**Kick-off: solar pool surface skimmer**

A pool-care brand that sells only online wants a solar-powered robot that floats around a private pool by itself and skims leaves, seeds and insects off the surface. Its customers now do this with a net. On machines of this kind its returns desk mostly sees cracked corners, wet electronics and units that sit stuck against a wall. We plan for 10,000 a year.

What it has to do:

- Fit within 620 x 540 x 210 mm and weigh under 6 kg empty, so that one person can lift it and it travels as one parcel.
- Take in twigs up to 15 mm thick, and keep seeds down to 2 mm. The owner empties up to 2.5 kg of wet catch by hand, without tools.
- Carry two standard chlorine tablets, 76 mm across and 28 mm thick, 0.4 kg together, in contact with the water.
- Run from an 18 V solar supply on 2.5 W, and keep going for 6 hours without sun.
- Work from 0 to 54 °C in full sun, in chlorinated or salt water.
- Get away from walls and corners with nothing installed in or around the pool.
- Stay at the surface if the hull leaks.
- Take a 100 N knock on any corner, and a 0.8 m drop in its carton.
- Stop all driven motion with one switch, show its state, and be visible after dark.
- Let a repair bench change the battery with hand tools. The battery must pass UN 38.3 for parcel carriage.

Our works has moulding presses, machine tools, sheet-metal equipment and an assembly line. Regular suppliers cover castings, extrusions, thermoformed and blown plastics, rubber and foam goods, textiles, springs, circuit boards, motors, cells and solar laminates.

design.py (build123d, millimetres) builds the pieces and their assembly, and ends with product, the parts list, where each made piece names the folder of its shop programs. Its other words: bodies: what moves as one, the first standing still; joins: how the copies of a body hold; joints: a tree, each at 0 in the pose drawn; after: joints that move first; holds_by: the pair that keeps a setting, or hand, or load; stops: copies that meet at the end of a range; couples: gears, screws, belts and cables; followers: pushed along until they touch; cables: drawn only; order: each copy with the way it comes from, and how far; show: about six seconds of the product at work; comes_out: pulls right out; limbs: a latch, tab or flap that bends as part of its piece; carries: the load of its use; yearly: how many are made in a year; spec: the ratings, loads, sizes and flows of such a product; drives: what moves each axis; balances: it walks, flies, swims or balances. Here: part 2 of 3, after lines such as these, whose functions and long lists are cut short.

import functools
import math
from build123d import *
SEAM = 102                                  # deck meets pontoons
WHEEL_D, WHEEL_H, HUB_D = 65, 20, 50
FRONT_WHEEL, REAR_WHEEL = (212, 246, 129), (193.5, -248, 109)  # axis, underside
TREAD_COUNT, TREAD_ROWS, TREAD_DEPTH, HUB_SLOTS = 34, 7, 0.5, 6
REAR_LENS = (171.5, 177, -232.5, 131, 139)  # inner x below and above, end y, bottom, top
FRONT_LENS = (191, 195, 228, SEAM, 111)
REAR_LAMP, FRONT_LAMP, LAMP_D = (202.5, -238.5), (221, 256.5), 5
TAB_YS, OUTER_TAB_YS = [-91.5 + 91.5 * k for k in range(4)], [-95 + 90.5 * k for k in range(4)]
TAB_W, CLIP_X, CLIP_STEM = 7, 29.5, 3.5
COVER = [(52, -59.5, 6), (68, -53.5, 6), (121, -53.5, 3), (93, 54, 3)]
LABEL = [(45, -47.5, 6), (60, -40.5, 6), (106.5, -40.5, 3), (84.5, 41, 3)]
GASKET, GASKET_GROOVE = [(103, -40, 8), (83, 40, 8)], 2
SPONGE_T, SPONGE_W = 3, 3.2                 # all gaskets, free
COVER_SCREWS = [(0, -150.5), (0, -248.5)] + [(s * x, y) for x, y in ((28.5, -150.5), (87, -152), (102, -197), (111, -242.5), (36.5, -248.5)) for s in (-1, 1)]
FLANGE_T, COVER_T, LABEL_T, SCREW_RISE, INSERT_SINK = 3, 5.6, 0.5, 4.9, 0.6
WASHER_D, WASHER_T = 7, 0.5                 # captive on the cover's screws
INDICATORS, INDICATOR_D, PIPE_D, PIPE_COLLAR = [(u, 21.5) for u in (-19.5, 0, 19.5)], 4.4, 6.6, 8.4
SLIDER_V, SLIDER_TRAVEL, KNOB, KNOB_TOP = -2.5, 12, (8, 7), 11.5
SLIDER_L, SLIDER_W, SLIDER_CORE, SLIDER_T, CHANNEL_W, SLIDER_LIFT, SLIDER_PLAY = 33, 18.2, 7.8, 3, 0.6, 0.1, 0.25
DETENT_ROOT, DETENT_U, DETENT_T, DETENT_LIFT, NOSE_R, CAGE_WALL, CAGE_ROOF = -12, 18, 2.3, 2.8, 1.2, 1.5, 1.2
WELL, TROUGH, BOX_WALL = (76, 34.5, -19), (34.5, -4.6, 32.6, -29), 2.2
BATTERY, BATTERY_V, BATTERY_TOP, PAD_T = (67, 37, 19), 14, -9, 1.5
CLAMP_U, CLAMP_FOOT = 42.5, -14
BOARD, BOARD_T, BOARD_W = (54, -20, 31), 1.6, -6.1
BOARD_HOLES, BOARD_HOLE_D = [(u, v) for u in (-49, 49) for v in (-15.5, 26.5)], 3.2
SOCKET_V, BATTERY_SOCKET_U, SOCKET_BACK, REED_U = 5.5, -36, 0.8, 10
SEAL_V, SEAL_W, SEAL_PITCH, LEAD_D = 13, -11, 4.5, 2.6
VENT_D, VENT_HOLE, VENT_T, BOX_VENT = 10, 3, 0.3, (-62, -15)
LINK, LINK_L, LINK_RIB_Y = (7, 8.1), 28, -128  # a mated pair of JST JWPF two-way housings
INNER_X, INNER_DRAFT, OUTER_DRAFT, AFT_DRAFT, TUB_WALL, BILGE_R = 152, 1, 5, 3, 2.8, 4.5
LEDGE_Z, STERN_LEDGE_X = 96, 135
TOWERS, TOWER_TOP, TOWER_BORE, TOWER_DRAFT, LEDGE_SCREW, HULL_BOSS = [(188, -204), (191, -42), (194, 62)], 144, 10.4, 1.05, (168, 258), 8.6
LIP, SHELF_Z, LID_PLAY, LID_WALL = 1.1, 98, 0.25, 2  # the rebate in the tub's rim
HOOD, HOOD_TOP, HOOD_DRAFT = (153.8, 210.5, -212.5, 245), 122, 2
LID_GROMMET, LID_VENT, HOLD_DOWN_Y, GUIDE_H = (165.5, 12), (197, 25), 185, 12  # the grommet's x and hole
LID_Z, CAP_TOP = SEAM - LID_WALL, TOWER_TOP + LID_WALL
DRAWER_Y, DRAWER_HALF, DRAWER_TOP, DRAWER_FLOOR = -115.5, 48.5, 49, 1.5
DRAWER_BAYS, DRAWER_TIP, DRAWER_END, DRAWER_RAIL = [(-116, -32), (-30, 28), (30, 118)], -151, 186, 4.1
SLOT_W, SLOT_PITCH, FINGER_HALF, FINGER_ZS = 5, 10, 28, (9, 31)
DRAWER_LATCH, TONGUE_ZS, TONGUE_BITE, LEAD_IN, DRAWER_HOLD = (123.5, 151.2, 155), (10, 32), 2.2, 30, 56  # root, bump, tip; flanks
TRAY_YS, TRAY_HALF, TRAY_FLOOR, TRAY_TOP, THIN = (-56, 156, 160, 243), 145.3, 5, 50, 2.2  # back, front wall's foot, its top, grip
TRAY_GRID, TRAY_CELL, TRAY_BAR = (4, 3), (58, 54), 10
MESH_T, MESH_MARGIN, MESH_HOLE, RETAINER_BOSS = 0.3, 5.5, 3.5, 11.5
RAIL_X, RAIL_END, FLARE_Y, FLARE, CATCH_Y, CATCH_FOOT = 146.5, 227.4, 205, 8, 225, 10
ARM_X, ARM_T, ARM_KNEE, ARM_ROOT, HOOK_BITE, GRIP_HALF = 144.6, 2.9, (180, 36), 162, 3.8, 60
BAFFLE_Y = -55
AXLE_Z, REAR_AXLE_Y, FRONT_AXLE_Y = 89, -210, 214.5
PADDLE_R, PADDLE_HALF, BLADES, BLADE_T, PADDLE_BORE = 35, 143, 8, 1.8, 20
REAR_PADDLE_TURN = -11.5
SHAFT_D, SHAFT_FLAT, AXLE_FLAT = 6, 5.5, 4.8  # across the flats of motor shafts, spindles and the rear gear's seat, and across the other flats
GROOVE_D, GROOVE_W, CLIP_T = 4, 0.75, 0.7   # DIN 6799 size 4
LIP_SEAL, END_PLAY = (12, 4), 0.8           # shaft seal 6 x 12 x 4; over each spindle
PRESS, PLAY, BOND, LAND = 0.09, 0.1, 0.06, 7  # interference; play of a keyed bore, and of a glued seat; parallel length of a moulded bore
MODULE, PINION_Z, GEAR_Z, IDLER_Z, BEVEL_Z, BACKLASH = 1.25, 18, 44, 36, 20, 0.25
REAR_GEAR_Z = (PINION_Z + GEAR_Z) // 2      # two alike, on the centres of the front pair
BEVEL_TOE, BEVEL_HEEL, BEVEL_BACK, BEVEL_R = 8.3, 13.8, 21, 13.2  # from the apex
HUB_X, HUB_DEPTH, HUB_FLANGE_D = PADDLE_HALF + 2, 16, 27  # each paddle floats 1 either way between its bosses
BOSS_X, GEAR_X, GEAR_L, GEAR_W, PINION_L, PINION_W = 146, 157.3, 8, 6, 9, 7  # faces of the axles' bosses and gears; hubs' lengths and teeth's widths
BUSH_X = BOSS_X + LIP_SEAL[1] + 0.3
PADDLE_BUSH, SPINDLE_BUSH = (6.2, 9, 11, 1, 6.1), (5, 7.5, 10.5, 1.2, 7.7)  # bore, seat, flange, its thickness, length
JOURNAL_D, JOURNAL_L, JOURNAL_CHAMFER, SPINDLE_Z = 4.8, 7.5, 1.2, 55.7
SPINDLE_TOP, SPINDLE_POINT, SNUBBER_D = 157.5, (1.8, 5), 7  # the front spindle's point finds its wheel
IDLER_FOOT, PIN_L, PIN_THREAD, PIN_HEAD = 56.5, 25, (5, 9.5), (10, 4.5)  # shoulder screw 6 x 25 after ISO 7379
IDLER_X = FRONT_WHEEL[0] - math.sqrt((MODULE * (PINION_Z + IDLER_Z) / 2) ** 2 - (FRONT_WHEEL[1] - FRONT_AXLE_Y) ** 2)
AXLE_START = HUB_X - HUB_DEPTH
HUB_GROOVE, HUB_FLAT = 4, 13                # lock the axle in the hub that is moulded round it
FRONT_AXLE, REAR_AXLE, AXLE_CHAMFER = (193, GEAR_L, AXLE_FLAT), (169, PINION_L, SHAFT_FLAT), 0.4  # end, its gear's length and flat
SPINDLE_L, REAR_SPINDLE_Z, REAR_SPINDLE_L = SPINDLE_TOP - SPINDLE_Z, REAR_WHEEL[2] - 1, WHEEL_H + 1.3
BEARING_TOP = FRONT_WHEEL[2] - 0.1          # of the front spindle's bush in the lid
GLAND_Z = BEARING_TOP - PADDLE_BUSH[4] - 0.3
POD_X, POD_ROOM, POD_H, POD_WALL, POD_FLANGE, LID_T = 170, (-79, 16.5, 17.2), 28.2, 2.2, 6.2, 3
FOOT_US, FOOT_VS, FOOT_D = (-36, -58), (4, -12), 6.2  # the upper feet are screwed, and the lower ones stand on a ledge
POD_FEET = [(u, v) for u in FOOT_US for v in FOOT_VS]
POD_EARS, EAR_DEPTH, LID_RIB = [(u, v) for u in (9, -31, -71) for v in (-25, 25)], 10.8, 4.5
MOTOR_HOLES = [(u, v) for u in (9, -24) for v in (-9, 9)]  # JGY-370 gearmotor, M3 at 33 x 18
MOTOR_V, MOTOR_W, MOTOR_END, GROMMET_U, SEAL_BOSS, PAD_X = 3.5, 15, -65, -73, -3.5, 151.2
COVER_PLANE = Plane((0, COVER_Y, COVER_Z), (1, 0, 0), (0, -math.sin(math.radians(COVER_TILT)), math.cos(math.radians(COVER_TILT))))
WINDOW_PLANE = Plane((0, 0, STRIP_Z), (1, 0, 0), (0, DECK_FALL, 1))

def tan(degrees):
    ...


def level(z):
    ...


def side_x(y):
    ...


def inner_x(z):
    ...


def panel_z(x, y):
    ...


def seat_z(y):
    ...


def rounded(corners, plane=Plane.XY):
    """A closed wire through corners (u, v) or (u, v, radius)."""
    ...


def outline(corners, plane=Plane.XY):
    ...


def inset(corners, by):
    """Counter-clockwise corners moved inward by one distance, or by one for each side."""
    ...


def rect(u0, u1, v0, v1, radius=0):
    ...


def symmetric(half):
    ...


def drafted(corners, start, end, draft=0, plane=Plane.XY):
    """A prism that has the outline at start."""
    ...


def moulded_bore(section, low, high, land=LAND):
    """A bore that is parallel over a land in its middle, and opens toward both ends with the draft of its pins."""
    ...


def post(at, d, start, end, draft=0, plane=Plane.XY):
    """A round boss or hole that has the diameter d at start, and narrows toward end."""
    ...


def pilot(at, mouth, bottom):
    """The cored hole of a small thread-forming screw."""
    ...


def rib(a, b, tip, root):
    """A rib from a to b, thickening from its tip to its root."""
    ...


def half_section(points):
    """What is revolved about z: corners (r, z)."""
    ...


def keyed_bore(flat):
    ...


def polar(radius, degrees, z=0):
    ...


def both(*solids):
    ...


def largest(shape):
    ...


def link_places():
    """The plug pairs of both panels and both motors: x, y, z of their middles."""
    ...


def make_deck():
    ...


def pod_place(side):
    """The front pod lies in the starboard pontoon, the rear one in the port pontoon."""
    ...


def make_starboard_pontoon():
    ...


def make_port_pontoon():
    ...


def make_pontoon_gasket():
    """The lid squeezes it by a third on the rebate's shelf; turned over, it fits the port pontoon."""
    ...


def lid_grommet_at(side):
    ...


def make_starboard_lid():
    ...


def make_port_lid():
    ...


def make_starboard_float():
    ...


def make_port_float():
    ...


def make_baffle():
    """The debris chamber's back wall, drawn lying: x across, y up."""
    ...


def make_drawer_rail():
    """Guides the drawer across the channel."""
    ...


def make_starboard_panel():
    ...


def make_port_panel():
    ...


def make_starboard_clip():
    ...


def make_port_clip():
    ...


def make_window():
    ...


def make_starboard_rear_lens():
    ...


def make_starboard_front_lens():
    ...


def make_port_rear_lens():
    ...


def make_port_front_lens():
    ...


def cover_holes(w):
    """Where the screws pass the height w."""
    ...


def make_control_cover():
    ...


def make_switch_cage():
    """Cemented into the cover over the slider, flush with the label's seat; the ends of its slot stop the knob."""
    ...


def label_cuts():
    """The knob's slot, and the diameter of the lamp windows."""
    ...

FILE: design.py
@functools.cache
def make_label():
    slot, window = label_cuts()
    with BuildPart() as label:
        with BuildSketch():
            add(outline(symmetric(LABEL)))
            add(outline(slot), mode=Mode.SUBTRACT)
            with Locations(*INDICATORS):
                Circle(window / 2, mode=Mode.SUBTRACT)
        extrude(amount=LABEL_T, dir=(0, 0, 1))
    return label.part


@functools.cache
def make_light_pipe():
    """Its shoulder lies flush with the cover, and the label seals over it."""
    r, eye, top = PIPE_D / 2, INDICATOR_D / 2, COVER_T - FLANGE_T
    with BuildPart() as pipe:
        revolve(half_section([(0, -5), (1.4, -5), (1.7, -1), (PIPE_COLLAR / 2, -1), (PIPE_COLLAR / 2, 0), (r, 0), (r, top - LABEL_T - 0.4), (r - 0.3, top - LABEL_T), (eye, top - LABEL_T), (eye - 0.2, top), (0, top)]), Axis.Z)
    return pipe.part


@functools.cache
def make_switch_slider():
    """A springy arm on each side rides over the cage's crest, and rests unbent at off and at on."""
    end, side, inner, base = SLIDER_L / 2, SLIDER_W / 2, SLIDER_W / 2 - DETENT_T, 2.7
    point = side + SLIDER_PLAY + DETENT_LIFT + NOSE_R * (1 / math.sin(math.radians(34)) - 1)
    half = [(-end, side, 1), (DETENT_U - base, side), (DETENT_U, point, NOSE_R), (DETENT_U + base, side), (DETENT_U + base, inner), (DETENT_ROOT, inner, 1.2), (DETENT_ROOT, SLIDER_CORE / 2, 1.2), (end, SLIDER_CORE / 2, 1)]
    with BuildPart() as slider:
        extrude(outline([(c[0], -c[1], *c[2:]) for c in half] + half[::-1]), SLIDER_T, dir=(0, 0, 1))
        add(drafted(rect(-KNOB[0] / 2, KNOB[0] / 2, -KNOB[1] / 2, KNOB[1] / 2, 1.5), SLIDER_T, KNOB_TOP - CHANNEL_W - SLIDER_LIFT, 4))
        fillet(slider.faces().sort_by(Axis.Z)[-1].edges(), 0.8)
        add([post((0, 0), 4 + BOND, 0, 2.2), post((0, 0), 3.2, 2.2, SLIDER_T + 5.6, 3)], mode=Mode.SUBTRACT)  # the magnet is sealed in with epoxy
    return slider.part


def seal_plan(grow, v=0, w=0):
    """The oblong of a four-way cable seal."""
    half, r = 1.5 * SEAL_PITCH + 3.6 + grow, 3.5 + grow
    return rect(v - half, v + half, w - r, w + r, r - 0.1)


def well_plan(t):
    return rect(-WELL[0] - t, WELL[0] + t, -WELL[1] - t, WELL[1] + t, 4 + t)


def well(t):
    """The dry well with the battery's trough, grown by t."""
    upper = drafted(well_plan(t), FLANGE_T, WELL[2] - t, 1)
    trough = drafted(rect(-TROUGH[0] - t, TROUGH[0] + t, TROUGH[1] - t, TROUGH[2] + t, 2 + t), WELL[2] + 1, TROUGH[3] - t, 1)
    return [s.fillet(1 + t, s.faces().sort_by(Axis.Z)[0].edges()) for s in (upper, trough)]


def gasket_ring(half_width, start, end):
    return largest(drafted(inset(symmetric(GASKET), -half_width), start, end).cut(drafted(inset(symmetric(GASKET), half_width), start, end)))


@functools.cache
def make_electronics_box():
    feet = [(s * CLAMP_U, BATTERY_V) for s in (-1, 1)]
    with BuildPart() as box:
        add(drafted(inset(symmetric(COVER), 1.9), 0, FLANGE_T, 3))
        add(well(BOX_WALL) + [post(at, 6.4, WELL[2], WELL[2] - 9, 1) for at in feet])
        add(well(0), mode=Mode.SUBTRACT)
        add(gasket_ring(SPONGE_W / 2 + 0.3, FLANGE_T - GASKET_GROOVE, FLANGE_T), mode=Mode.SUBTRACT)
        add([post(at, 6, BOARD_W, WELL[2] - 0.5, -1) for at in BOARD_HOLES] + [post(at, 6, CLAMP_FOOT, WELL[2] - 0.5, -1) for at in feet])
        add([pilot(at, BOARD_W, WELL[2] + 0.5) for at in BOARD_HOLES] + [pilot(at, CLAMP_FOOT, CLAMP_FOOT - 12) for at in feet], mode=Mode.SUBTRACT)
        add([post(at, 4.2, 0, FLANGE_T) for at in cover_holes(FLANGE_T / 2)] + [post(BOX_VENT, VENT_HOLE, WELL[2] + 1, WELL[2] - 4)], mode=Mode.SUBTRACT)
        add(both(drafted(seal_plan(0, SEAL_V, SEAL_W), WELL[0] - 3, WELL[0] + 5, 0, Plane.YZ)), mode=Mode.SUBTRACT)
    return box.part


@functools.cache
def make_cover_gasket():
    """Closed-cell EPDM sponge, which the cover's long spans can squeeze by a third without bowing."""
    with BuildPart() as gasket:
        add(gasket_ring(SPONGE_W / 2, 0, SPONGE_T))
    return gasket.part


@functools.cache
def make_cable_seal():
    """Comes on the loom, and follows its plug in from outside until the bead stands behind the wall; z = 0 on the wall's outer face."""
    with BuildPart() as seal:
        extrude(outline(seal_plan(1.6)), 2, dir=(0, 0, -1))
        extrude(outline(seal_plan(0.35)), BOX_WALL + 0.1, dir=(0, 0, 1))
        add(drafted(seal_plan(0.9), BOX_WALL + 0.1, BOX_WALL + 2.3, 30))
        with GridLocations(SEAL_PITCH, 0, 4, 1):
            Cylinder(LEAD_D / 2, 12, mode=Mode.SUBTRACT)
    return seal.part


def pad_plan():
    u, v = BATTERY[0] / 2 - 3.5, BATTERY[1] / 2 - 3.5
    return rect(-u, u, -v, v, 3)


@functools.cache
def make_battery_pad():
    with BuildPart() as pad:
        extrude(outline(pad_plan()), PAD_T, dir=(0, 0, 1))
    return pad.part


@functools.cache
def make_battery_clamp():
    """A hat section over the pack; z = 0 under its feet."""
    rise, knee, end = BATTERY_TOP - CLAMP_FOOT, BATTERY[0] / 2 + 0.8, CLAMP_U + 4.5
    under, over = [(knee, rise), (knee + 1, 0), (end, 0)], [(end, 2), (knee + 2.4, 2), (knee + 1.5, rise + 1.6)]
    with BuildPart() as clamp:
        extrude(outline(symmetric(under + over), Plane.XZ), 9, both=True)
        add(drafted(rect(-end - 1, end + 1, -7, 7), 0, rise + 2, 1), mode=Mode.INTERSECT)
        with Locations((-CLAMP_U, 0), (CLAMP_U, 0)):
            Cylinder(1.6, 6, mode=Mode.SUBTRACT)
    return clamp.part


def board_plan(inward=0):
    return inset(rect(-BOARD[0], BOARD[0], BOARD[1], BOARD[2], 2), inward)


@functools.cache
def make_control_board():
    with BuildPart() as board:
        with BuildSketch():
            add(outline(board_plan()))
            with Locations(*BOARD_HOLES):
                Circle(BOARD_HOLE_D / 2, mode=Mode.SUBTRACT)
        extrude(amount=BOARD_T, dir=(0, 0, 1))
    return board.part


# ---------------------------------------------------------------- paddles, gears, bumpers
def paddle_section():
    """Outline and bore of the paddle's profile: an eight-sided tube with a blade at each corner."""
    pitch, corner = 360 / BLADES, (PADDLE_BORE / 2 + BLADE_T) / math.cos(math.pi / BLADES)
    root = corner - BLADE_T / 2 * tan(pitch / 2)
    blade = [(root, -BLADE_T / 2), (PADDLE_R - 0.4, -BLADE_T / 2 + 0.1), (PADDLE_R, -0.35), (PADDLE_R, 0.35), (PADDLE_R - 0.4, BLADE_T / 2 - 0.1), (root, BLADE_T / 2)]
    return [tuple(Vector(*p).rotate(Axis.Z, pitch * (k + 0.5)))[:2] for k in range(BLADES) for p in blade], octagon(PADDLE_BORE)


def octagon(across):
    return [tuple(polar(across / 2 / math.cos(math.pi / BLADES), 360 / BLADES * (k + 0.5)))[:2] for k in range(BLADES)]


@functools.cache
def make_paddle():
    blades, bore = paddle_section()
    with BuildPart() as paddle:
        with BuildSketch():
            add(outline(blades))
            add(outline(bore), mode=Mode.SUBTRACT)
        extrude(amount=PADDLE_HALF, both=True)
    return paddle.part


@functools.cache
def make_paddle_hub():
    """Moulded round the axle's flat and groove. z = 0 at the paddle's end; the spigot points to -z."""
    flange = HUB_X - PADDLE_HALF
    with BuildPart() as hub:
        add(post((0, 0), HUB_FLANGE_D, 0, flange, 1))
        add(drafted(octagon(PADDLE_BORE - 2 * BOND), 0, flange - HUB_DEPTH, 0.55))
        chamfer(hub.faces().sort_by(Axis.Z)[0].edges(), 0.4)
        add(post((0, 0), 16.4, 0, -20, -0.55), mode=Mode.SUBTRACT)
        add(post((0, 0), 2 * SHAFT_D, 0, flange - HUB_DEPTH - 2, 0.6))
        add([rib(tuple(polar(5, a)), tuple(polar(8.8, a)), -10, 0) for a in range(0, 360, 90)])
        add(make_rear_axle().translate((0, 0, flange - HUB_DEPTH)), mode=Mode.SUBTRACT)
    return hub.part


def bush(bore, seat, flange, thick, length):
    """z = 0 on the flange's outer face."""
    r = (seat + PRESS) / 2
    with BuildPart() as sleeve:
        revolve(half_section([(bore / 2 + 0.3, 0), (flange / 2, 0), (flange / 2, thick), (r, thick), (r, length - 0.6), (r - 0.35, length), (bore / 2, length), (bore / 2, 0.7)]), Axis.Z)
    return sleeve.part


@functools.cache
def make_paddle_bush():
    return bush(*PADDLE_BUSH)


@functools.cache
def make_spindle_bush():
    return bush(*SPINDLE_BUSH)


def grooves(places):
    return [p for z in places for p in ((SHAFT_D / 2, z), (GROOVE_D / 2, z), (GROOVE_D / 2, z + GROOVE_W), (SHAFT_D / 2, z + GROOVE_W))]


def flat_cuts(flats):
    return [drafted(rect(across - SHAFT_D / 2, SHAFT_D, -SHAFT_D, SHAFT_D), start, end) for start, end, across in flats]


def axle_sizes(end, gear, across):
    """Length, grooves, and both flats, from the end in the hub."""
    seat, length = GEAR_X - AXLE_START, end - AXLE_START
    return length, [HUB_GROOVE, seat + gear + 0.15], [(0, HUB_FLAT, AXLE_FLAT), (seat, length, across)]


def axle(sizes):
    (length, places, flats), r, c = axle_sizes(*sizes), SHAFT_D / 2, AXLE_CHAMFER
    with BuildPart() as shaft:
        revolve(half_section([(0, 0), (r - c, 0), (r, c), *grooves(places), (r, length - c), (r - c, length), (0, length)]), Axis.Z)
        add(flat_cuts(flats), mode=Mode.SUBTRACT)
    return shaft.part


@functools.cache
def make_rear_axle():
    return axle(REAR_AXLE)


@functools.cache
def make_front_axle():
    return axle(FRONT_AXLE)


def journal(shoulder, way):
    """Corners (r, z) from the axis to the shoulder."""
    j, c, end = JOURNAL_D / 2, JOURNAL_CHAMFER, shoulder + way * JOURNAL_L
    return [(0, end), (j - c, end), (j, end - way * c), (j, shoulder), (SHAFT_D / 2, shoulder)]


def spindle_flats():
    """For the pinion and for the wheel, which each stop at their flat's end; between them the spindle is round for its seal."""
    return [(-JOURNAL_L, PINION_L + 0.5, SHAFT_FLAT), (FRONT_WHEEL[2] - SPINDLE_Z, SPINDLE_L, SHAFT_FLAT)]


def rear_spindle_flats():
    return [(REAR_WHEEL[2] - REAR_SPINDLE_Z, REAR_SPINDLE_L + JOURNAL_L, SHAFT_FLAT)]


@functools.cache
def make_spindle():
    """Runs in the pontoon and in its lid; under a knock its top leans on the deck's boss. z = 0 at the shoulder."""
    r = SHAFT_D / 2
    with BuildPart() as spindle:
        revolve(half_section([*journal(0, -1), (r, SPINDLE_L - SPINDLE_POINT[1]), (r - SPINDLE_POINT[0], SPINDLE_L), (0, SPINDLE_L)]), Axis.Z)
        add(flat_cuts(spindle_flats()), mode=Mode.SUBTRACT)
    return spindle.part


@functools.cache
def make_rear_spindle():
    """Runs in the lid and in the deck, close on both sides of its wheel. z = 0 at the lower shoulder."""
    with BuildPart() as spindle:
        revolve(half_section(journal(0, -1) + journal(REAR_SPINDLE_L, 1)[::-1]), Axis.Z)
        add(flat_cuts(rear_spindle_flats()), mode=Mode.SUBTRACT)
    return spindle.part


def tooth_half_angle(teeth, radius):
    """Half the angle that an involute tooth of 20 degrees fills at that radius."""
    pitch = MODULE * teeth / 2
    involute = lambda a: math.tan(a) - a
    pressure = math.acos(min(pitch * math.cos(math.radians(20)) / radius, 1))
    return math.degrees((math.pi * MODULE - BACKLASH) / 4 / pitch + involute(math.radians(20)) - involute(pressure))


def toothed(teeth, flank, z):
    """A wheel's outline from a flank's (radius, half angle) at root, base, pitch and tip; one tooth lies on +x."""
    edges = []
    for k in range(teeth):
        a = 360 * k / teeth
        rise, fall = [polar(r, a - h, z) for r, h in flank], [polar(r, a + h, z) for r, h in flank[::-1]]
        edges += [Edge.make_line(*rise[:2]), Edge.make_three_point_arc(*rise[1:]), Edge.make_line(rise[-1], fall[0]), Edge.make_three_point_arc(*fall[:3]), Edge.make_line(*fall[2:])]
        edges.append(Edge.make_line(fall[-1], polar(flank[0][0], a + 360 / teeth - flank[0][1], z)))
    return Face(Wire(edges))


def flank(teeth):
    pitch = MODULE * teeth / 2
    base = max(pitch * math.cos(math.radians(20)), pitch - 0.9 * MODULE)
    foot = tooth_half_angle(teeth, base)
    return [(pitch - 1.25 * MODULE, foot + math.degrees(0.25 / pitch)), (base, foot)] + [(r, tooth_half_angle(teeth, r)) for r in (pitch, pitch + MODULE)]


def spur_outline(teeth, z):
    return toothed(teeth, flank(teeth), z)


@functools.cache
def bevel_teeth():
    """Mitre teeth that point to the apex at the origin, and lie below it."""
    virtual = BEVEL_Z * math.sqrt(2)
    cone = MODULE * virtual / 2
    rays = [(tan(45 + math.degrees(math.atan((r - cone) / cone))), half * math.sqrt(2)) for r, half in flank(virtual)]
    teeth = Solid.make_loft([toothed(BEVEL_Z, [(h * slope, half) for slope, half in rays], -h).outer_wire() for h in (BEVEL_HEEL, BEVEL_TOE)], ruled=True)
    return largest(teeth & post((0, 0), 2 * BEVEL_R, 0, -20))


def spur(teeth, length, width, flat):
    """A spur gear with a web in the middle, and a D-bore; z = 0 at the hub's end."""
    rim = MODULE * (teeth / 2 - 1.25) - 2.2
    with BuildPart() as gear:
        extrude(spur_outline(teeth, (length - width) / 2), width, dir=(0, 0, 1))
        for way in (-1, 1):
            add(post((0, 0), 2 * rim, length / 2 + way * 1.2, length / 2 + way * 6, -2), mode=Mode.SUBTRACT)
            add(post((0, 0), 10.2, length / 2, length / 2 * (1 + way), 2))
        add(moulded_bore(keyed_bore(flat), 0, length, length - 1.4), mode=Mode.SUBTRACT)
    return gear.part


@functools.cache
def make_pinion():
    return spur(PINION_Z, PINION_L, PINION_W, SHAFT_FLAT)


@functools.cache
def make_paddle_gear():
    return spur(GEAR_Z, GEAR_L, GEAR_W, AXLE_FLAT)


@functools.cache
def make_rear_gear():
    return spur(REAR_GEAR_Z, PINION_L, PINION_W, SHAFT_FLAT)


def bevel_coring(bottom):
    """Keeps the walls under the mitre teeth even."""
    return half_section([(5, -BEVEL_TOE - 2.4), (6.2, -BEVEL_TOE - 2.4), (9.2, -BEVEL_HEEL), (10.9, -BEVEL_HEEL - 2.2), (11.3, bottom), (4.7, bottom)])


@functools.cache
def make_bevel_gear():
    """The origin is the apex."""
    with BuildPart() as gear:
        add(bevel_teeth())
        revolve(half_section([(0, -BEVEL_HEEL), (BEVEL_R + 0.2, -BEVEL_HEEL), (BEVEL_R + 0.2, -BEVEL_HEEL - 1.8), (6, -BEVEL_HEEL - 1.8), (6, -BEVEL_BACK), (0, -BEVEL_BACK)]), Axis.Z)
        revolve(bevel_coring(-BEVEL_BACK - 3), Axis.Z, mode=Mode.SUBTRACT)
        add(moulded_bore(keyed_bore(AXLE_FLAT), -BEVEL_BACK, -BEVEL_TOE), mode=Mode.SUBTRACT)
    return gear.part


@functools.cache
def make_idler_gear():
    """Mitre teeth above, spur teeth below; the origin is the apex."""
    foot = IDLER_FOOT - AXLE_Z
    low, high, rim = foot + 1, foot + 7, MODULE * (IDLER_Z / 2 - 1.25) - 2.2
    with BuildPart() as gear:
        add(bevel_teeth())
        extrude(spur_outline(IDLER_Z, low), high - low, dir=(0, 0, 1))
        add([post((0, 0), 2 * BEVEL_R + 0.4, -BEVEL_HEEL, high, -1), post((0, 0), 12, low, foot)])
        revolve(bevel_coring(foot - 1), Axis.Z, mode=Mode.SUBTRACT)
        revolve(half_section([(10, high - 2.4), (rim, high - 2.4), (rim + 0.2, foot), (10, foot)]), Axis.Z, mode=Mode.SUBTRACT)
        add(moulded_bore(Face(Wire.make_circle(SHAFT_D / 2 + PLAY)), foot, -BEVEL_TOE), mode=Mode.SUBTRACT)
    return gear.part


def hub_rim(grow=0):
    """The hub's outer face with the ridge that keys the tyre: corners (r, z), rising."""
    r, half = HUB_D / 2 + grow, WHEEL_H / 2
    return [(r - 0.15, -half), (r, -1.2), (r + 1.2, -0.8), (r + 1.2, 0.8), (r, 1.2), (r - 0.15, half)]


@functools.cache
def make_wheel_hub():
    half, r = WHEEL_H / 2, HUB_D / 2
    with BuildPart() as hub:
        revolve(half_section([(0, -half), (5, -half), (5.3, half - 3), (r - 2.7, half - 3), (r - 2.3, -half), *hub_rim(), (r - 2, half), (r - 2.6, half - 0.6), (7, half - 0.6), (6.4, half), (0, half)]), Axis.Z)
        add([rib(tuple(polar(4.5, a)), tuple(polar(r - 1.5, a)), 2 - half, half - 2) for a in range(0, 360, 360 // HUB_SLOTS)])
        with BuildSketch(level(half - 4)):
            with PolarLocations(0, HUB_SLOTS, 180 / HUB_SLOTS):
                SlotArc(Edge.make_three_point_arc(*(polar(18, a) for a in (-14, 0, 14))), 4.6)
        extrude(amount=5, mode=Mode.SUBTRACT)
        add(moulded_bore(keyed_bore(SHAFT_FLAT), -half, half, 2.8), mode=Mode.SUBTRACT)
    return hub.part


@functools.cache
def make_tyre():
    half, root = WHEEL_H / 2, WHEEL_D / 2 - TREAD_DEPTH
    wide, step = math.pi * root / TREAD_COUNT - 0.05, (WHEEL_H - 1.6) / (TREAD_ROWS - 1)
    blocks = []
    for row in range(TREAD_ROWS):
        high = step - 0.05
        corners = [(wide, 0), (0, high), (-wide, 0), (0, -high)]
        corners = corners[:3] if row == 0 else [corners[2], corners[3], corners[0]] if row == TREAD_ROWS - 1 else corners
        block = drafted(corners, root - 0.2, root + TREAD_DEPTH - 0.03, 38, Plane.YZ).translate((0, 0, step * (row - (TREAD_ROWS - 1) / 2)))
        blocks += [block.rotate(Axis.Z, 360 * (k + row / 2) / TREAD_COUNT) for k in range(TREAD_COUNT)]
    with BuildPart() as tyre:
        revolve(half_section([*hub_rim()[::-1], (root - 0.6, -half), (root, 0.6 - half), (root, half - 0.6), (root - 0.6, half)]), Axis.Z)
        add(blocks)
    return tyre.part


# ---------------------------------------------------------------- motor pods
def pod_plan(grow):
    """The pod's room at its floor, grown outward."""
    return rect(POD_ROOM[0] - grow, POD_ROOM[1] + grow, -POD_ROOM[2] - grow, POD_ROOM[2] + grow, 4 + grow)


def pod_rim(start, end, draft):
    return [drafted(pod_plan(POD_FLANGE + 0.4), start, end, draft)] + [post(at, 7.4, start, end, draft) for at in POD_EARS]


def pod_seal_line():
    return rounded(pod_plan(POD_FLANGE / 2 + 0.4))


@functools.cache
def make_pod_housing():
    with BuildPart() as pod:
        add(drafted(pod_plan(POD_WALL), 0, POD_H - 1, -1))
        fillet(pod.faces().sort_by(Axis.Z)[0].edges(), 2)
        add(pod_rim(POD_H, POD_H - 3.3, 1) + [post(at, 6.2, POD_H - 1, POD_H - EAR_DEPTH, 0.6) for at in POD_EARS])
        add(drafted(pod_plan(0), POD_WALL, POD_H, -1), mode=Mode.SUBTRACT)
        add(post((0, 0), 16.6, 0, SEAL_BOSS, 2))
        for u, v in POD_FEET:
            foot = inner_x(AXLE_Z + v) + TUB_WALL - POD_X + 0.05
            add(post((u, v), FOOT_D, foot, 0, -0.7))
            add([pilot((u, v), foot, -0.5), post((u, v), 3.1, foot, foot + 0.8, 25)], mode=Mode.SUBTRACT)
        add([rib((u, FOOT_VS[1] + 2), (u, FOOT_VS[0] - 2), -12, 0) for u in FOOT_US])
        add(drafted(pod_plan(POD_FLANGE / 2 + 1.75), POD_H - 1.5, POD_H).cut(drafted(pod_plan(POD_FLANGE / 2 - 0.95), POD_H - 1.5, POD_H)), mode=Mode.SUBTRACT)
        add(post((0, 0), LIP_SEAL[0], SEAL_BOSS, SEAL_BOSS + LIP_SEAL[1]), mode=Mode.SUBTRACT)
        add([post((0, 0), 8, -1, 3), post((GROMMET_U, MOTOR_V), 6, -1, 3)] + [post(at, 3.3, -1, 3) for at in MOTOR_HOLES], mode=Mode.SUBTRACT)
        add([pilot(at, POD_H, POD_H - EAR_DEPTH - 1) for at in POD_EARS], mode=Mode.SUBTRACT)
    return pod.part


@functools.cache
def make_pod_lid():
    with BuildPart() as lid:
        add(pod_rim(0, LID_T, 2))
        add(drafted(pod_plan(0.25), 0, -1.5, 8).cut(drafted(pod_plan(-1.2), 0, -1.5, -3)))
        add(drafted(pod_plan(4.3), LID_T, LID_T + LID_RIB, 1).cut(drafted(pod_plan(2.4), LID_T, LID_T + LID_RIB, -1)))  # keeps the lid flat over its O-ring
        add([post(at, 3.2, 0, LID_T) for at in POD_EARS], mode=Mode.SUBTRACT)
    return lid.part


# ---------------------------------------------------------------- tray and drawer
def tray_cells():
    """Middles of the floor's openings, and of the screws that hold the retainer."""
    middle, pitch = (TRAY_YS[0] + TRAY_YS[1]) / 2, [c + TRAY_BAR for c in TRAY_CELL]
    cells = [((i - (TRAY_GRID[0] - 1) / 2) * pitch[0], middle + (j - (TRAY_GRID[1] - 1) / 2) * pitch[1]) for i in range(TRAY_GRID[0]) for j in range(TRAY_GRID[1])]
    screws = [(i * TRAY_GRID[0] / 2 * pitch[0], middle + j * TRAY_GRID[1] / 2 * pitch[1]) for i in (-1, 0, 1) for j in (-1, 1)]
    return cells, screws


def tray_field(margin):
    screws = tray_cells()[1]
    return rect(screws[0][0] - margin, screws[-1][0] + margin, screws[0][1] - margin, screws[-1][1] + margin, 3)


def tray_openings(start, end):
    return [drafted(rect(x - TRAY_CELL[0] / 2, x + TRAY_CELL[0] / 2, y - TRAY_CELL[1] / 2, y + TRAY_CELL[1] / 2, 4), start, end) for x, y in tray_cells()[0]]


def tray_body(t):
    """The tub, t inside its skin; its front wall stands 32 clear of the blades, so that seeds and twigs pass."""
    back, foot, crest, _ = TRAY_YS
    sections, run = [], (crest - foot) / (TRAY_TOP - TRAY_FLOOR)
    for z in (TRAY_FLOOR + t, TRAY_TOP):
        lean = tan(1.3) * (TRAY_TOP - z) + t
        sections.append(rounded(rect(lean - TRAY_HALF, TRAY_HALF - lean, back + lean, foot + run * (z - TRAY_FLOOR) - t * math.hypot(1, run), 5 - t), level(z)))
    return Solid.make_loft(sections, ruled=True)


def latch_bump(middle, crest, foot, hold):
    """A catch that goes in toward smaller u over its flat flank, and holds with its steep one: corners (u, height)."""
    rise = abs(crest - foot)
    return [(middle - 0.5 - rise / tan(LEAD_IN), foot), (middle - 0.5, crest), (middle + 0.5, crest), (middle + 0.5 + rise / tan(hold), foot)]


def over_tray_arms():
    """The room under the paddle."""
    knee, low = ARM_KNEE
    return drafted([(TRAY_YS[2], TRAY_TOP), (knee, low), (300, low), (300, TRAY_TOP + 1), (TRAY_YS[2], TRAY_TOP + 1)], -200, 200, 0, Plane.YZ)


@functools.cache
def make_debris_tray():
    """A springy arm on each side hooks square behind the pontoon's rib. Pressed inward by their ends, both let go."""
    back, foot, front, end = TRAY_YS
    edge, inner, root, hook, face = INNER_X - 0.2, ARM_X - ARM_T, foot - 6, RAIL_X + HOOK_BITE, CATCH_Y - 1
    arm = [(inner, root), (ARM_X, root), (ARM_X, face - 17), (hook, face - 3), (hook, face), (ARM_X, face), (ARM_X, end, 3), (inner - 12, end), (inner - 12, end - ARM_T), (inner, end - ARM_T),
           (inner, face - ARM_T), (hook - ARM_T - 0.2, face - ARM_T), (inner, face - 16)]
    grip = [(-GRIP_HALF, root), (GRIP_HALF, root), (GRIP_HALF, end - 3, 8), (-GRIP_HALF, end - 3, 8)]
    with BuildPart() as tray:
        add(both(drafted(arm, TRAY_TOP, TRAY_FLOOR, 0.55)))
        add([tray_body(0), drafted(grip, TRAY_TOP, TRAY_FLOOR, 0.6).cut(drafted(inset(grip, [-2] + [ARM_T] * 3), TRAY_TOP, TRAY_FLOOR, -0.6))])
        extrude(outline(symmetric([(edge - 2.5, back), (edge, back + 8), (edge, front, 2)]), level(TRAY_TOP - THIN)), THIN, dir=(0, 0, 1))
        add([tray_body(THIN), over_tray_arms()], mode=Mode.SUBTRACT)
        add(tray_openings(TRAY_FLOOR, TRAY_FLOOR + THIN), mode=Mode.SUBTRACT)
        add([post(at, MESH_HOLE, TRAY_FLOOR, TRAY_FLOOR + THIN) for at in tray_cells()[1]], mode=Mode.SUBTRACT)
    return tray.part


@functools.cache
def make_filter_mesh():
    # nylon cloth of 70 threads an inch, drawn as a plain sheet
    with BuildPart() as mesh:
        with BuildSketch():
            add(outline(tray_field(MESH_MARGIN)))
            with Locations(*tray_cells()[1]):
                Circle(MESH_HOLE / 2, mode=Mode.SUBTRACT)
        extrude(amount=MESH_T, dir=(0, 0, 1))
    return mesh.part


@functools.cache
def make_mesh_retainer():
    cells, screws = tray_cells()
    (x0, y0), (x1, y1) = screws[0], screws[-1]
    with BuildPart() as grid:
        extrude(outline(tray_field(4.5)), 2, dir=(0, 0, 1))
        add(tray_openings(0, 2), mode=Mode.SUBTRACT)
        add([rib((x, y0), (x, y1), 5.5, 1) for x in (x0 + (x1 - x0) * k / TRAY_GRID[0] for k in range(TRAY_GRID[0] + 1))])
        add([rib((x0, y), (x1, y), 6, 1) for y in (y0 + (y1 - y0) * k / TRAY_GRID[1] for k in range(TRAY_GRID[1] + 1))])
        add([post(at, 6.4, RETAINER_BOSS, 1, -1) for at in screws])
        add([pilot(at, 0, RETAINER_BOSS + 1) for at in screws], mode=Mode.SUBTRACT)
    return grid.part


def drawer_end(t):
    """The open box at the drawer's outer end, t inside its skin; its face is flush with the pontoon's side."""
    sections = []
    for z in (DRAWER_FLOOR + t, DRAWER_TOP):
        lean = tan(0.75) * (DRAWER_TOP - z)
        half, face = DRAWER_HALF - 0.2 - lean, tan(OUTER_DRAFT) * (SEAM - z)
        corners = [(DRAWER_END + lean, -half), (side_x(DRAWER_Y - half) - face, -half), (side_x(DRAWER_Y + half) - face, half), (DRAWER_END + lean, half)]
        sections.append(rounded(inset(corners, t), level(z)))
    return Solid.make_loft(sections, ruled=True)


def finger_window():
    """Three fingers pass the end box's face, and hook behind its upper part."""
    return drafted(rect(-FINGER_HALF, FINGER_HALF, *FINGER_ZS, 6), DRAWER_END + 12, 300, -1, Plane.YZ)


def drawer_bays(grow):
    half = DRAWER_HALF - 4.9 - 2.4
    return [drafted(rect(x0 - grow, x1 + grow, -half - grow, half + grow, 1.5 + grow), DRAWER_TOP, DRAWER_FLOOR + THIN - grow, 0.6) for x0, x1 in DRAWER_BAYS]


def drawer_hollows():
    """The closed ends, open below: the inner one is vented, and the outer one holds the float."""
    half = DRAWER_HALF - 4.9 - 2.7
    return [drafted(rect(x0, x1, -half, half, 1.5), DRAWER_TOP - THIN, 0, -0.55) for x0, x1 in ((DRAWER_TIP + 2.8, DRAWER_BAYS[0][0] - 2.4), (DRAWER_BAYS[-1][1] + 2.4, DRAWER_END - 0.6))]

@functools.cache
def make_tablet_drawer():
    """Three bays, the outer two for tablets of 76 x 28; y = 0 on its middle line."""
    half, under, edge = DRAWER_HALF - 4.9, DRAWER_TOP - THIN, DRAWER_HALF - 0.7
    (root, bump, tip), (low, high), crest = DRAWER_LATCH, TONGUE_ZS, DRAWER_HALF - DRAWER_RAIL + TONGUE_BITE
    slots = [(x0 + x1) / 2 + SLOT_PITCH * (k - (count - 1) / 2) for x0, x1 in DRAWER_BAYS for count in [int((x1 - x0) // SLOT_PITCH)] for k in range(count)]
    slit = [(root, low - 1.5), (tip + 1.5, low - 1.5), (tip + 1.5, high + 1.5), (root, high + 1.5), (root, high), (tip, high), (tip, low), (root, low)]
    flange = [(DRAWER_TIP, 2.5 - edge), (DRAWER_TIP + 10, -edge), (DRAWER_END + 1, -edge), (DRAWER_END + 1, edge), (DRAWER_TIP + 10, edge), (DRAWER_TIP, edge - 2.5)]
    with BuildPart() as drawer:
        add([drafted(rect(DRAWER_TIP, DRAWER_END + 1.5, -half, half), DRAWER_TOP, DRAWER_FLOOR, 0.6), drawer_end(0)])
        add(drafted(flange, under, DRAWER_TOP).cut(drafted([(DRAWER_TIP, under), (DRAWER_TIP + 6, under), (DRAWER_TIP, under + 1.4)], -DRAWER_HALF, DRAWER_HALF, 0, Plane.XZ)))
        add([drawer_end(THIN), finger_window(), *drawer_bays(0), *drawer_hollows(), post(((DRAWER_TIP + DRAWER_BAYS[0][0]) / 2, 0), 5, under, DRAWER_TOP)], mode=Mode.SUBTRACT)
        add([drafted(rect(x - SLOT_W / 2, x + SLOT_W / 2, DRAWER_FLOOR + 7, under - 3), -half - 1, half + 1, 0, Plane.XZ) for x in slots], mode=Mode.SUBTRACT)
        add(drafted(slit, -half - 1, half + 1, 0, Plane.XZ), mode=Mode.SUBTRACT)  # a tongue in each wall clicks in behind its lug, however the drawer floats
        add([drafted([(x, way * y) for x, y in latch_bump(bump, crest, half - 0.8, DRAWER_HOLD)], low, high) for way in (-1, 1)])
    return drawer.part


@functools.cache
def make_drawer_float():
    """Bears the tablets' weight, and makes up for the notch. It is squeezed 0.5 on each side, but leaves room for the tongues."""
    start, step, end, wide, narrow = DRAWER_BAYS[-1][1] + 1.9, DRAWER_LATCH[2] + 4, DRAWER_END - 0.1, DRAWER_HALF - 7.1, DRAWER_HALF - 11.5
    half = [(end, wide, 3), (step + 4, wide), (step, narrow), (start, narrow, 3)]
    with BuildPart() as block:
        add(drafted(half + [(c[0], -c[1], *c[2:]) for c in half[::-1]], DRAWER_TOP - THIN, DRAWER_FLOOR + 2, -0.55))
    return block.part


# ---------------------------------------------------------------- bought parts
def pan_screw(d, length, head, high, point):
    """A pan head with its cross recess; point: the tip's length and diameter."""
    with BuildPart() as screw:
        revolve(half_section([(0, -length), (point[1] / 2, -length), (d / 2, point[0] - length), (d / 2, 0), (head / 2, 0), (head / 2, high, high * 0.58), (0, high)]), Axis.Z)
        with PolarLocations(0, 2, angular_range=180):
            add(drafted(rect(-0.27 * head, 0.27 * head, -0.07 * head, 0.07 * head), high, 0.45 * high, 8), mode=Mode.SUBTRACT)
    return screw.part


@functools.cache
def make_machine_screw():
    """A pan head with a six-lobed socket, on its captive washer."""
    with BuildPart() as screw:
        revolve(half_section([(0, WASHER_T - 12), (1.15, WASHER_T - 12), (1.5, WASHER_T - 11.65), (1.5, 0), (WASHER_D / 2, 0), (WASHER_D / 2, WASHER_T), (2.8, WASHER_T), (2.8, WASHER_T + 2.4, 1.4), (0, WASHER_T + 2.4)]), Axis.Z)
        with BuildSketch(level(WASHER_T + 1.2)):
            Circle(1.35)
            with PolarLocations(1.55, 6):
                Circle(0.55, mode=Mode.SUBTRACT)
        extrude(amount=2, mode=Mode.SUBTRACT)
    return screw.part


@functools.cache
def make_motor_screw():
    return pan_screw(3, 8, 5.6, 2.4, (0.35, 2.3))


@functools.cache
def make_small_screw():
    return pan_screw(2.9, 13, 5.5, 2.4, (2.3, 0.6))


@functools.cache
def make_hull_screw():
    return pan_screw(4.2, 16, 8, 3.5, (3.35, 0.8))


@functools.cache
def make_cover_insert():
    """A heat-set insert, M3 x 5."""
    with BuildPart() as insert:
        revolve(half_section(rect(1.5, 2, -5, 0)), Axis.Z)
    return insert.part


@functools.cache
def make_idler_insert():
    """A heat-set insert, M5 x 9.5."""
    with BuildPart() as insert:
        revolve(half_section(rect(PIN_THREAD[0] / 2, PIN_THREAD[0] / 2 + 0.5, -PIN_THREAD[1], 0)), Axis.Z)
    return insert.part


@functools.cache
def make_idler_pin():
    """A shoulder screw; z = 0 at the shoulder, which stands on the insert."""
    (thread, length), (head, high), r = PIN_THREAD, PIN_HEAD, SHAFT_D / 2
    with BuildPart() as pin:
        revolve(half_section([(0, -length), (thread / 2 - 0.5, -length), (thread / 2, 0.5 - length), (thread / 2, -1.6), (thread / 2 - 0.55, -1.2), (thread / 2 - 0.55, 0), (r, 0), (r, PIN_L),
                              (head / 2, PIN_L), (head / 2, PIN_L + high, 0.5), (0, PIN_L + high)]), Axis.Z)
        with BuildSketch(level(PIN_L + high - 2.5)):
            RegularPolygon(1.5, 6, major_radius=False)
        extrude(amount=3, mode=Mode.SUBTRACT)
    return pin.part


@functools.cache
def make_e_clip():
    with BuildPart() as clip:
        with BuildSketch():
            Circle(4.5)
            Circle(GROOVE_D / 2, mode=Mode.SUBTRACT)
            add(outline([(1, -1.67), (5, -2.1), (5, 2.1), (1, 1.67)]), mode=Mode.SUBTRACT)
        extrude(amount=CLIP_T)
    return clip.part


@functools.cache
def make_lip_seal():
    with BuildPart() as seal:
        revolve(half_section([(6.05, 0), (6.05, 3.6), (5.7, 4), (4.2, 4), (2.95, 2.6), (2.95, 2.2), (4.2, 2.8), (5, 2.8), (5, 0)]), Axis.Z)
    return seal.part


@functools.cache
def make_pod_seal():
    """An O-ring 85 x 2 as it lies in its groove, 1.5 deep."""
    line = pod_seal_line()
    with BuildPart() as seal:
        sweep(Face(Wire.make_circle(1, Plane(line @ 0, z_dir=line % 0))), line)
    return seal.part


@functools.cache
def make_grommet():
    with BuildPart() as grommet:
        revolve(half_section([(LEAD_D / 2, -1.6), (4.4, -1.6), (4.4, 0), (3.25, 0), (3.25, 2.8), (2.6, 3.6), (LEAD_D / 2, 3.6)]), Axis.Z)
    return grommet.part


@functools.cache
def make_lid_grommet():
    """Slit along one side, so that it goes on behind the lead's plug; the slit is shut in the hole."""
    r = LID_GROMMET[1] / 2
    with BuildPart() as grommet:
        revolve(half_section([(LEAD_D / 2, -4), (r - 0.4, -4), (r + 0.9, -LID_WALL), (r + 0.3, -LID_WALL), (r + 0.3, 0), (r + 2, 0), (r + 2, 1.6), (LEAD_D / 2, 1.6)]), Axis.Z)
    return grommet.part


@functools.cache
def make_vent():
    """A membrane that passes air and no water, so that a sealed room draws nothing in as it cools."""
    with BuildPart() as vent:
        Cylinder(VENT_D / 2, VENT_T, align=(Align.CENTER, Align.CENTER, Align.MIN))
    return vent.part


def link_plan(inward=0):
    return inset(rect(-LINK[0] / 2, LINK[0] / 2, -LINK[1] / 2, LINK[1] / 2, 1.2), inward)


@functools.cache
def make_lead_socket():
    """z = 0 in the middle of the mated pair."""
    with BuildPart() as housing:
        add(drafted(link_plan(), -LINK_L / 2, LINK_L / 4))
        add(drafted(link_plan(0.8), -2, LINK_L / 4), mode=Mode.SUBTRACT)
    return housing.part


@functools.cache
def make_lead_plug():
    with BuildPart() as housing:
        add([drafted(link_plan(0.78), -2, LINK_L / 4), drafted(link_plan(), LINK_L / 4, LINK_L / 2)])
    return housing.part


@functools.cache
def make_gearmotor():
    """The case of a JGY-370 worm gearmotor; z = 0 on its four feet."""
    with BuildPart() as motor:
        extrude(outline(rect(-31, 15, -16, 16, 4), level(2)), 21.5, dir=(0, 0, 1))
        add([post(at, 6.4, 0, 2) for at in MOTOR_HOLES] + [post((0, 0), 10, 0.6, 2)])
        can = (MOTOR_V, MOTOR_W - POD_WALL)
        add([post(can, 24.4, -31, -62, 0, Plane.YZ), post(can, 6.4, -62, MOTOR_END, 0, Plane.YZ)])
        add([drafted(rect(can[0] + v - 0.25, can[0] + v + 0.25, can[1] - 1, can[1] + 1), -62, MOTOR_END - 1, 0, Plane.YZ) for v in (-8, 8)])
        add([post(at, 3, 0, 9) for at in MOTOR_HOLES] + [post((0, 0), SHAFT_D + 0.06, 0, 20)], mode=Mode.SUBTRACT)
    return motor.part


@functools.cache
def make_gearmotor_shaft():
    end = GEAR_X - 0.8 - POD_X - POD_WALL
    with BuildPart() as shaft:
        add(post((0, 0), SHAFT_D, end, 19.9))
        chamfer(shaft.faces().sort_by(Axis.Z)[0].edges(), 0.3)
        add(drafted(rect(SHAFT_FLAT - SHAFT_D / 2, SHAFT_D, -SHAFT_D, SHAFT_D), end, end + PINION_L + 0.3), mode=Mode.SUBTRACT)
    return shaft.part


@functools.cache
def make_battery():
    """Two 18650 cells side by side in their sleeve."""
    with BuildPart() as pack:
        with BuildSketch(Plane.YZ):
            SlotOverall(*BATTERY[1:])
        extrude(amount=BATTERY[0] / 2, both=True)
    return pack.part


@functools.cache
def make_night_lamp():
    with BuildPart() as lamp:
        revolve(half_section([(0, -7.5), (LAMP_D / 2, -7.5, 2.3), (LAMP_D / 2, 0), (3, 0), (3, 4.6, 0.6), (0, 4.6)]), Axis.Z)
    return lamp.part


def make_socket(ways):
    """A JST PH side-entry header, its mouth at x = 0 and toward +x."""
    with BuildPart() as header:
        add(drafted(rect(-6, 0, -ways - 2, ways + 2), 0, 5.5))
        add([drafted(rect(-4.6, 0, -ways - 0.9, ways + 0.9), 0.5, 4.9), drafted(rect(-4.6, 0, 1 - ways, ways - 1), 4.9, 5.5)], mode=Mode.SUBTRACT)
    return header.part


def make_plug(ways):
    with BuildPart() as housing:
        add([drafted(rect(-4.6, 2.3, -ways - 0.92, ways + 0.92), 0.5, 4.9), drafted(rect(-4, 2.3, 1.2 - ways, ways - 1.2), 4.9, 5.4)])
    return housing.part


def make_magnet():
    with BuildPart() as magnet:
        Cylinder(2, 2, align=(Align.CENTER, Align.CENTER, Align.MIN))
        chamfer(magnet.edges().filter_by(GeomType.CIRCLE), 0.15)
    return magnet.part


# ---------------------------------------------------------------- places
SIDES = (1, -1)  # starboard first
UP, DOWN = (0, 0, 1), (0, 0, -1)
SPUR_PAIRS = {1: (GEAR_Z, PINION_Z), -1: (REAR_GEAR_Z, REAR_GEAR_Z)}  # teeth on the axle and on the motor


def facing(origin, z_dir, x_dir=None):
    return Location(Plane(origin, x_dir or ((1, 0, 0) if abs(z_dir[2]) else (0, 1, 0)), z_dir))


def on_cover(u, v, w, turn=0):
    return Location(COVER_PLANE) * Location((u, v, w), turn)


def on_pod(side, u, v, w, turn=(0, 0, 0)):
    return Location(pod_place(side)) * Location((u, v, w), turn)


def on_axle(y, side, x):
    """z outboard along a paddle's axis, x toward its flats."""
    return facing((side * x, y, AXLE_Z), (side, 0, 0), Vector(DOWN).rotate(Axis.X, REAR_PADDLE_TURN if y < 0 else 0))


def meshing(turn, teeth, toward, other):
    """The turn at which a gear of `other` teeth meshes with one that stands at `turn`, and sees it in the direction `toward`."""
    return toward + 180 + 180 / other + (toward - turn) * teeth / other


def motor_turn(side):
    flat = on_axle(FRONT_AXLE_Y if side > 0 else REAR_AXLE_Y, side, 0).x_axis.direction
    gear, pinion = SPUR_PAIRS[side]
    return meshing(math.degrees(math.atan2(flat.Z, side * flat.Y)), gear, 180, pinion)


def idler_turn(side):
    return 90 + 90 * side + 180 / BEVEL_Z


def on_spindle(wheel, side, z):
    """z counts from the spindle's lower shoulder."""
    foot = SPINDLE_Z if wheel is FRONT_WHEEL else REAR_SPINDLE_Z
    toward = math.degrees(math.atan2(FRONT_WHEEL[1] - FRONT_AXLE_Y, side * (FRONT_WHEEL[0] - IDLER_X)))
    turn = meshing(idler_turn(side), IDLER_Z, toward, PINION_Z) if wheel is FRONT_WHEEL else 0
    return Location((side * wheel[0], wheel[1], foot + z), turn)


CORNERS = [(wheel, side) for wheel in (FRONT_WHEEL, REAR_WHEEL) for side in SIDES]
AXLE_ENDS = [(y, side) for y in (FRONT_AXLE_Y, REAR_AXLE_Y) for side in SIDES]
WHEELS = [on_spindle(w, s, w[2] + WHEEL_H / 2 - (SPINDLE_Z if w is FRONT_WHEEL else REAR_SPINDLE_Z)) for w, s in CORNERS]
MOTOR_GEARS = [on_pod(s, 0, 0, GEAR_X - 0.5 - POD_X, (0, 0, motor_turn(s))) for s in SIDES]
LINKS = [facing(at, (0, 1, 0), (1, 0, 0)) for at in link_places()]
BOARD_TOP = BOARD_W + BOARD_T
HARNESS_SOCKETS = [on_cover(side * (BOARD[0] - SOCKET_BACK), SOCKET_V, BOARD_TOP, 90 - 90 * side) for side in SIDES]
BATTERY_SOCKET = on_cover(BATTERY_SOCKET_U, BOARD[1] + SOCKET_BACK, BOARD_TOP, -90)
SLIDER = on_cover(-SLIDER_TRAVEL / 2, SLIDER_V, CHANNEL_W + SLIDER_LIFT)
LAMPS = [(side * x, y, lens[4] + 0.4) for (x, y), lens in ((FRONT_LAMP, FRONT_LENS), (REAR_LAMP, REAR_LENS)) for side in SIDES]
HOME = Location()

if __name__ == "__main__":
    assembly = Compound(children=[
        HOME * make_deck(),  # Deck-1
        HOME * make_starboard_pontoon(),  # Starboard pontoon-1
        HOME * make_port_pontoon(),  # Port pontoon-1
        HOME * make_starboard_float(),  # Starboard float-1
        HOME * make_port_float(),  # Port float-1
        HOME * make_starboard_lid(),  # Starboard lid-1
        HOME * make_port_lid(),  # Port lid-1
        *[Location((0, 0, LID_Z - (1 + s) * SPONGE_T / 2), (0, 90 - 90 * s, 0)) * make_pontoon_gasket() for s in SIDES],  # Pontoon gasket
        *[Location((s * x, y, HOOD_TOP)) * make_lid_grommet() for s in SIDES for x, y in [lid_grommet_at(s)]],  # Lid grommet
        *[Location((s * LID_VENT[0], LID_VENT[1], HOOD_TOP)) * make_vent() for s in SIDES],  # Vent
        on_cover(*BOX_VENT, WELL[2]) * make_vent(),  # Vent-3
        *[Location((0, DRAWER_Y, 0), turn) * make_drawer_rail() for turn in (0, 180)],  # Drawer rail
        *[place * make_lead_socket() for place in LINKS],  # Lead socket
        *[place * make_lead_plug() for place in LINKS],  # Lead plug
        Location(Plane.XZ.offset(-BAFFLE_Y)) * make_baffle(),  # Baffle-1
        *[facing((s * x, y, TOWER_TOP - TUB_WALL), DOWN) * make_hull_screw() for s in SIDES for x, y in TOWERS],  # Hull screw
        *[facing((s * LEDGE_SCREW[0], LEDGE_SCREW[1], LEDGE_Z), DOWN) * make_hull_screw() for s in SIDES],  # Hull screw
        HOME * make_starboard_panel(),  # Starboard solar panel-1
        HOME * make_port_panel(),  # Port solar panel-1
        *[Location((CLIP_X, y, panel_z(0, y))) * make_starboard_clip() for y in TAB_YS],  # Starboard panel clip
        *[Location((-CLIP_X, y, panel_z(0, y))) * make_port_clip() for y in TAB_YS],  # Port panel clip
        Location(WINDOW_PLANE) * make_window(),  # Window-1
        HOME * make_starboard_front_lens(),  # Starboard front lens-1
        HOME * make_port_front_lens(),  # Port front lens-1
        HOME * make_starboard_rear_lens(),  # Starboard rear lens-1
        HOME * make_port_rear_lens(),  # Port rear lens-1
        *[Location(at) * make_night_lamp() for at in LAMPS],  # Night lamp
        *[Location((x, y, seat_z(y) - INSERT_SINK)) * make_cover_insert() for x, y in COVER_SCREWS],  # Cover insert
        on_cover(0, 0, 0) * make_electronics_box(),  # Electronics box-1
        *[on_cover(0, 0, 0) * facing((s * (WELL[0] + BOX_WALL - 0.25), SEAL_V, SEAL_W), (-s, 0, 0)) * make_cable_seal() for s in SIDES],  # Cable seal
        on_cover(0, BATTERY_V, TROUGH[3]) * make_battery_pad(),  # Battery pad-1
        on_cover(0, BATTERY_V, BATTERY_TOP - BATTERY[2] / 2) * make_battery(),  # Battery-1
        on_cover(0, BATTERY_V, CLAMP_FOOT) * make_battery_clamp(),  # Battery clamp-1
        *[on_cover(s * CLAMP_U, BATTERY_V, CLAMP_FOOT + 2) * make_small_screw() for s in SIDES],  # Clamp screw
        on_cover(0, 0, BOARD_W) * make_control_board(),  # Control board-1
        *[on_cover(u, v, BOARD_TOP) * make_small_screw() for u, v in BOARD_HOLES],  # Board screw
        *[place * make_socket(8) for place in HARNESS_SOCKETS],  # Harness socket
        *[place * make_plug(8) for place in HARNESS_SOCKETS],  # Harness plug
        BATTERY_SOCKET * make_socket(3),  # Battery socket-1
        BATTERY_SOCKET * make_plug(3),  # Battery plug-1
        on_cover(0, 0, FLANGE_T - GASKET_GROOVE) * make_cover_gasket(),  # Cover gasket-1
        on_cover(0, 0, 0) * make_control_cover(),  # Control cover-1
        on_cover(0, 0, COVER_T - LABEL_T) * make_label(),  # Label-1
        *[on_cover(u, v, FLANGE_T) * make_light_pipe() for u, v in INDICATORS],  # Light pipe
        on_cover(0, 0, 0) * make_switch_cage(),  # Switch cage-1
        SLIDER * make_switch_slider(),  # Switch slider-1
        SLIDER * Location((0, 0, 0.2)) * make_magnet(),  # Switch magnet-1
        *[Location((x, y, seat_z(y) + SCREW_RISE), 20) * make_machine_screw() for x, y in COVER_SCREWS],  # Cover screw
        on_axle(FRONT_AXLE_Y, 1, 0) * make_paddle(),  # Paddle-1
        on_axle(REAR_AXLE_Y, 1, 0) * make_paddle(),  # Paddle-2
        *[on_axle(y, s, PADDLE_HALF) * make_paddle_hub() for y, s in AXLE_ENDS],  # Paddle hub
        *[on_axle(y, s, BUSH_X) * make_paddle_bush() for y, s in AXLE_ENDS],  # Paddle bush
        *[on_axle(FRONT_AXLE_Y, s, AXLE_START) * make_front_axle() for s in SIDES],  # Front axle
        *[on_axle(REAR_AXLE_Y, s, AXLE_START) * make_rear_axle() for s in SIDES],  # Rear axle
        on_axle(FRONT_AXLE_Y, 1, GEAR_X) * make_paddle_gear(),  # Paddle gear-1
        *[place * make_rear_gear() for place in (on_axle(REAR_AXLE_Y, -1, GEAR_X), MOTOR_GEARS[1])],  # Rear gear
        *[on_axle(y, s, AXLE_START + axle_sizes(*sizes)[1][1]) * make_e_clip() for (y, s), sizes in ((AXLE_ENDS[0], FRONT_AXLE), (AXLE_ENDS[3], REAR_AXLE))],  # Gear clip
        *[on_axle(FRONT_AXLE_Y, s, IDLER_X) * make_bevel_gear() for s in SIDES],  # Bevel gear
        *[Location((s * IDLER_X, FRONT_AXLE_Y, AXLE_Z), idler_turn(s)) * make_idler_gear() for s in SIDES],  # Idler gear
        *[Location((s * IDLER_X, FRONT_AXLE_Y, IDLER_FOOT - 0.2)) * make_idler_insert() for s in SIDES],  # Idler insert
        *[Location((s * IDLER_X, FRONT_AXLE_Y, IDLER_FOOT - 0.2)) * make_idler_pin() for s in SIDES],  # Idler pin
        *[on_spindle(FRONT_WHEEL, s, 0) * make_spindle() for s in SIDES],  # Spindle
        *[on_spindle(REAR_WHEEL, s, 0) * make_rear_spindle() for s in SIDES],  # Rear spindle
        *[on_spindle(w, s, 0) * facing((0, 0, 0), DOWN) * make_spindle_bush() for w, s in CORNERS],  # Spindle bush
        *[on_spindle(REAR_WHEEL, s, REAR_SPINDLE_L + END_PLAY) * make_spindle_bush() for s in SIDES],  # Spindle bush
        *[facing((s * FRONT_WHEEL[0], FRONT_WHEEL[1], BEARING_TOP), DOWN) * make_paddle_bush() for s in SIDES],  # Paddle bush
        *[place * make_wheel_hub() for place in WHEELS],  # Wheel hub
        *[place * make_tyre() for place in WHEELS],  # Tyre
        *[on_spindle(FRONT_WHEEL, s, 0.3) * make_pinion() for s in SIDES],  # Pinion
        MOTOR_GEARS[0] * make_pinion(),  # Pinion-3
        *[on_pod(s, 0, 0, 0) * make_pod_housing() for s in SIDES],  # Pod housing
        *[on_pod(s, 0, 0, SEAL_BOSS) * make_lip_seal() for s in SIDES],  # Lip seal
        *[on_axle(y, s, BUSH_X - LIP_SEAL[1]) * make_lip_seal() for y, s in AXLE_ENDS],  # Lip seal
        *[facing((s * FRONT_WHEEL[0], FRONT_WHEEL[1], GLAND_Z), DOWN) * make_lip_seal() for s in SIDES],  # Lip seal
        *[on_pod(s, GROMMET_U, MOTOR_V, 0) * make_grommet() for s in SIDES],  # Grommet
        *[on_pod(s, 0, 0, POD_WALL) * make_gearmotor() for s in SIDES],  # Gearmotor
        *[on_pod(s, 0, 0, POD_WALL, (0, 0, motor_turn(s))) * make_gearmotor_shaft() for s in SIDES],  # Gearmotor shaft
        *[on_pod(s, u, v, 0, (180, 0, 0)) * make_motor_screw() for s in SIDES for u, v in MOTOR_HOLES],  # Motor screw
        *[on_pod(s, 0, 0, POD_H - 0.5) * make_pod_seal() for s in SIDES],  # Pod seal
        *[on_pod(s, 0, 0, POD_H) * make_pod_lid() for s in SIDES],  # Pod lid
        *[on_pod(s, u, v, POD_H + LID_T) * make_small_screw() for s in SIDES for u, v in POD_EARS],  # Lid screw
        *[on_pod(s, u, FOOT_VS[0], PAD_X - POD_X, (180, 0, 0)) * make_small_screw() for s in SIDES for u in FOOT_US],  # Pod screw
        HOME * make_debris_tray(),  # Debris tray-1
        Location((0, 0, TRAY_FLOOR + THIN)) * make_filter_mesh(),  # Filter mesh-1
        Location((0, 0, TRAY_FLOOR + THIN + MESH_T)) * make_mesh_retainer(),  # Mesh retainer-1
        *[facing((x, y, TRAY_FLOOR), DOWN) * make_small_screw() for x, y in tray_cells()[1]],  # Mesh screw
        Location((0, DRAWER_Y, 0)) * make_tablet_drawer(),  # Tablet drawer-1
        Location((0, DRAWER_Y, 0)) * make_drawer_float(),  # Drawer float-1
    ])


# ---------------------------------------------------------------- the product
def copies(name, *numbers):
    return [f"{name}-{n}" for n in numbers]


def run(name, count, first=1):
    return copies(name, *range(first, first + count))


def put(names, way=UP, travel=40):
    return {"put": [names] if isinstance(names, str) else names, "from": list(way), "travel": travel}
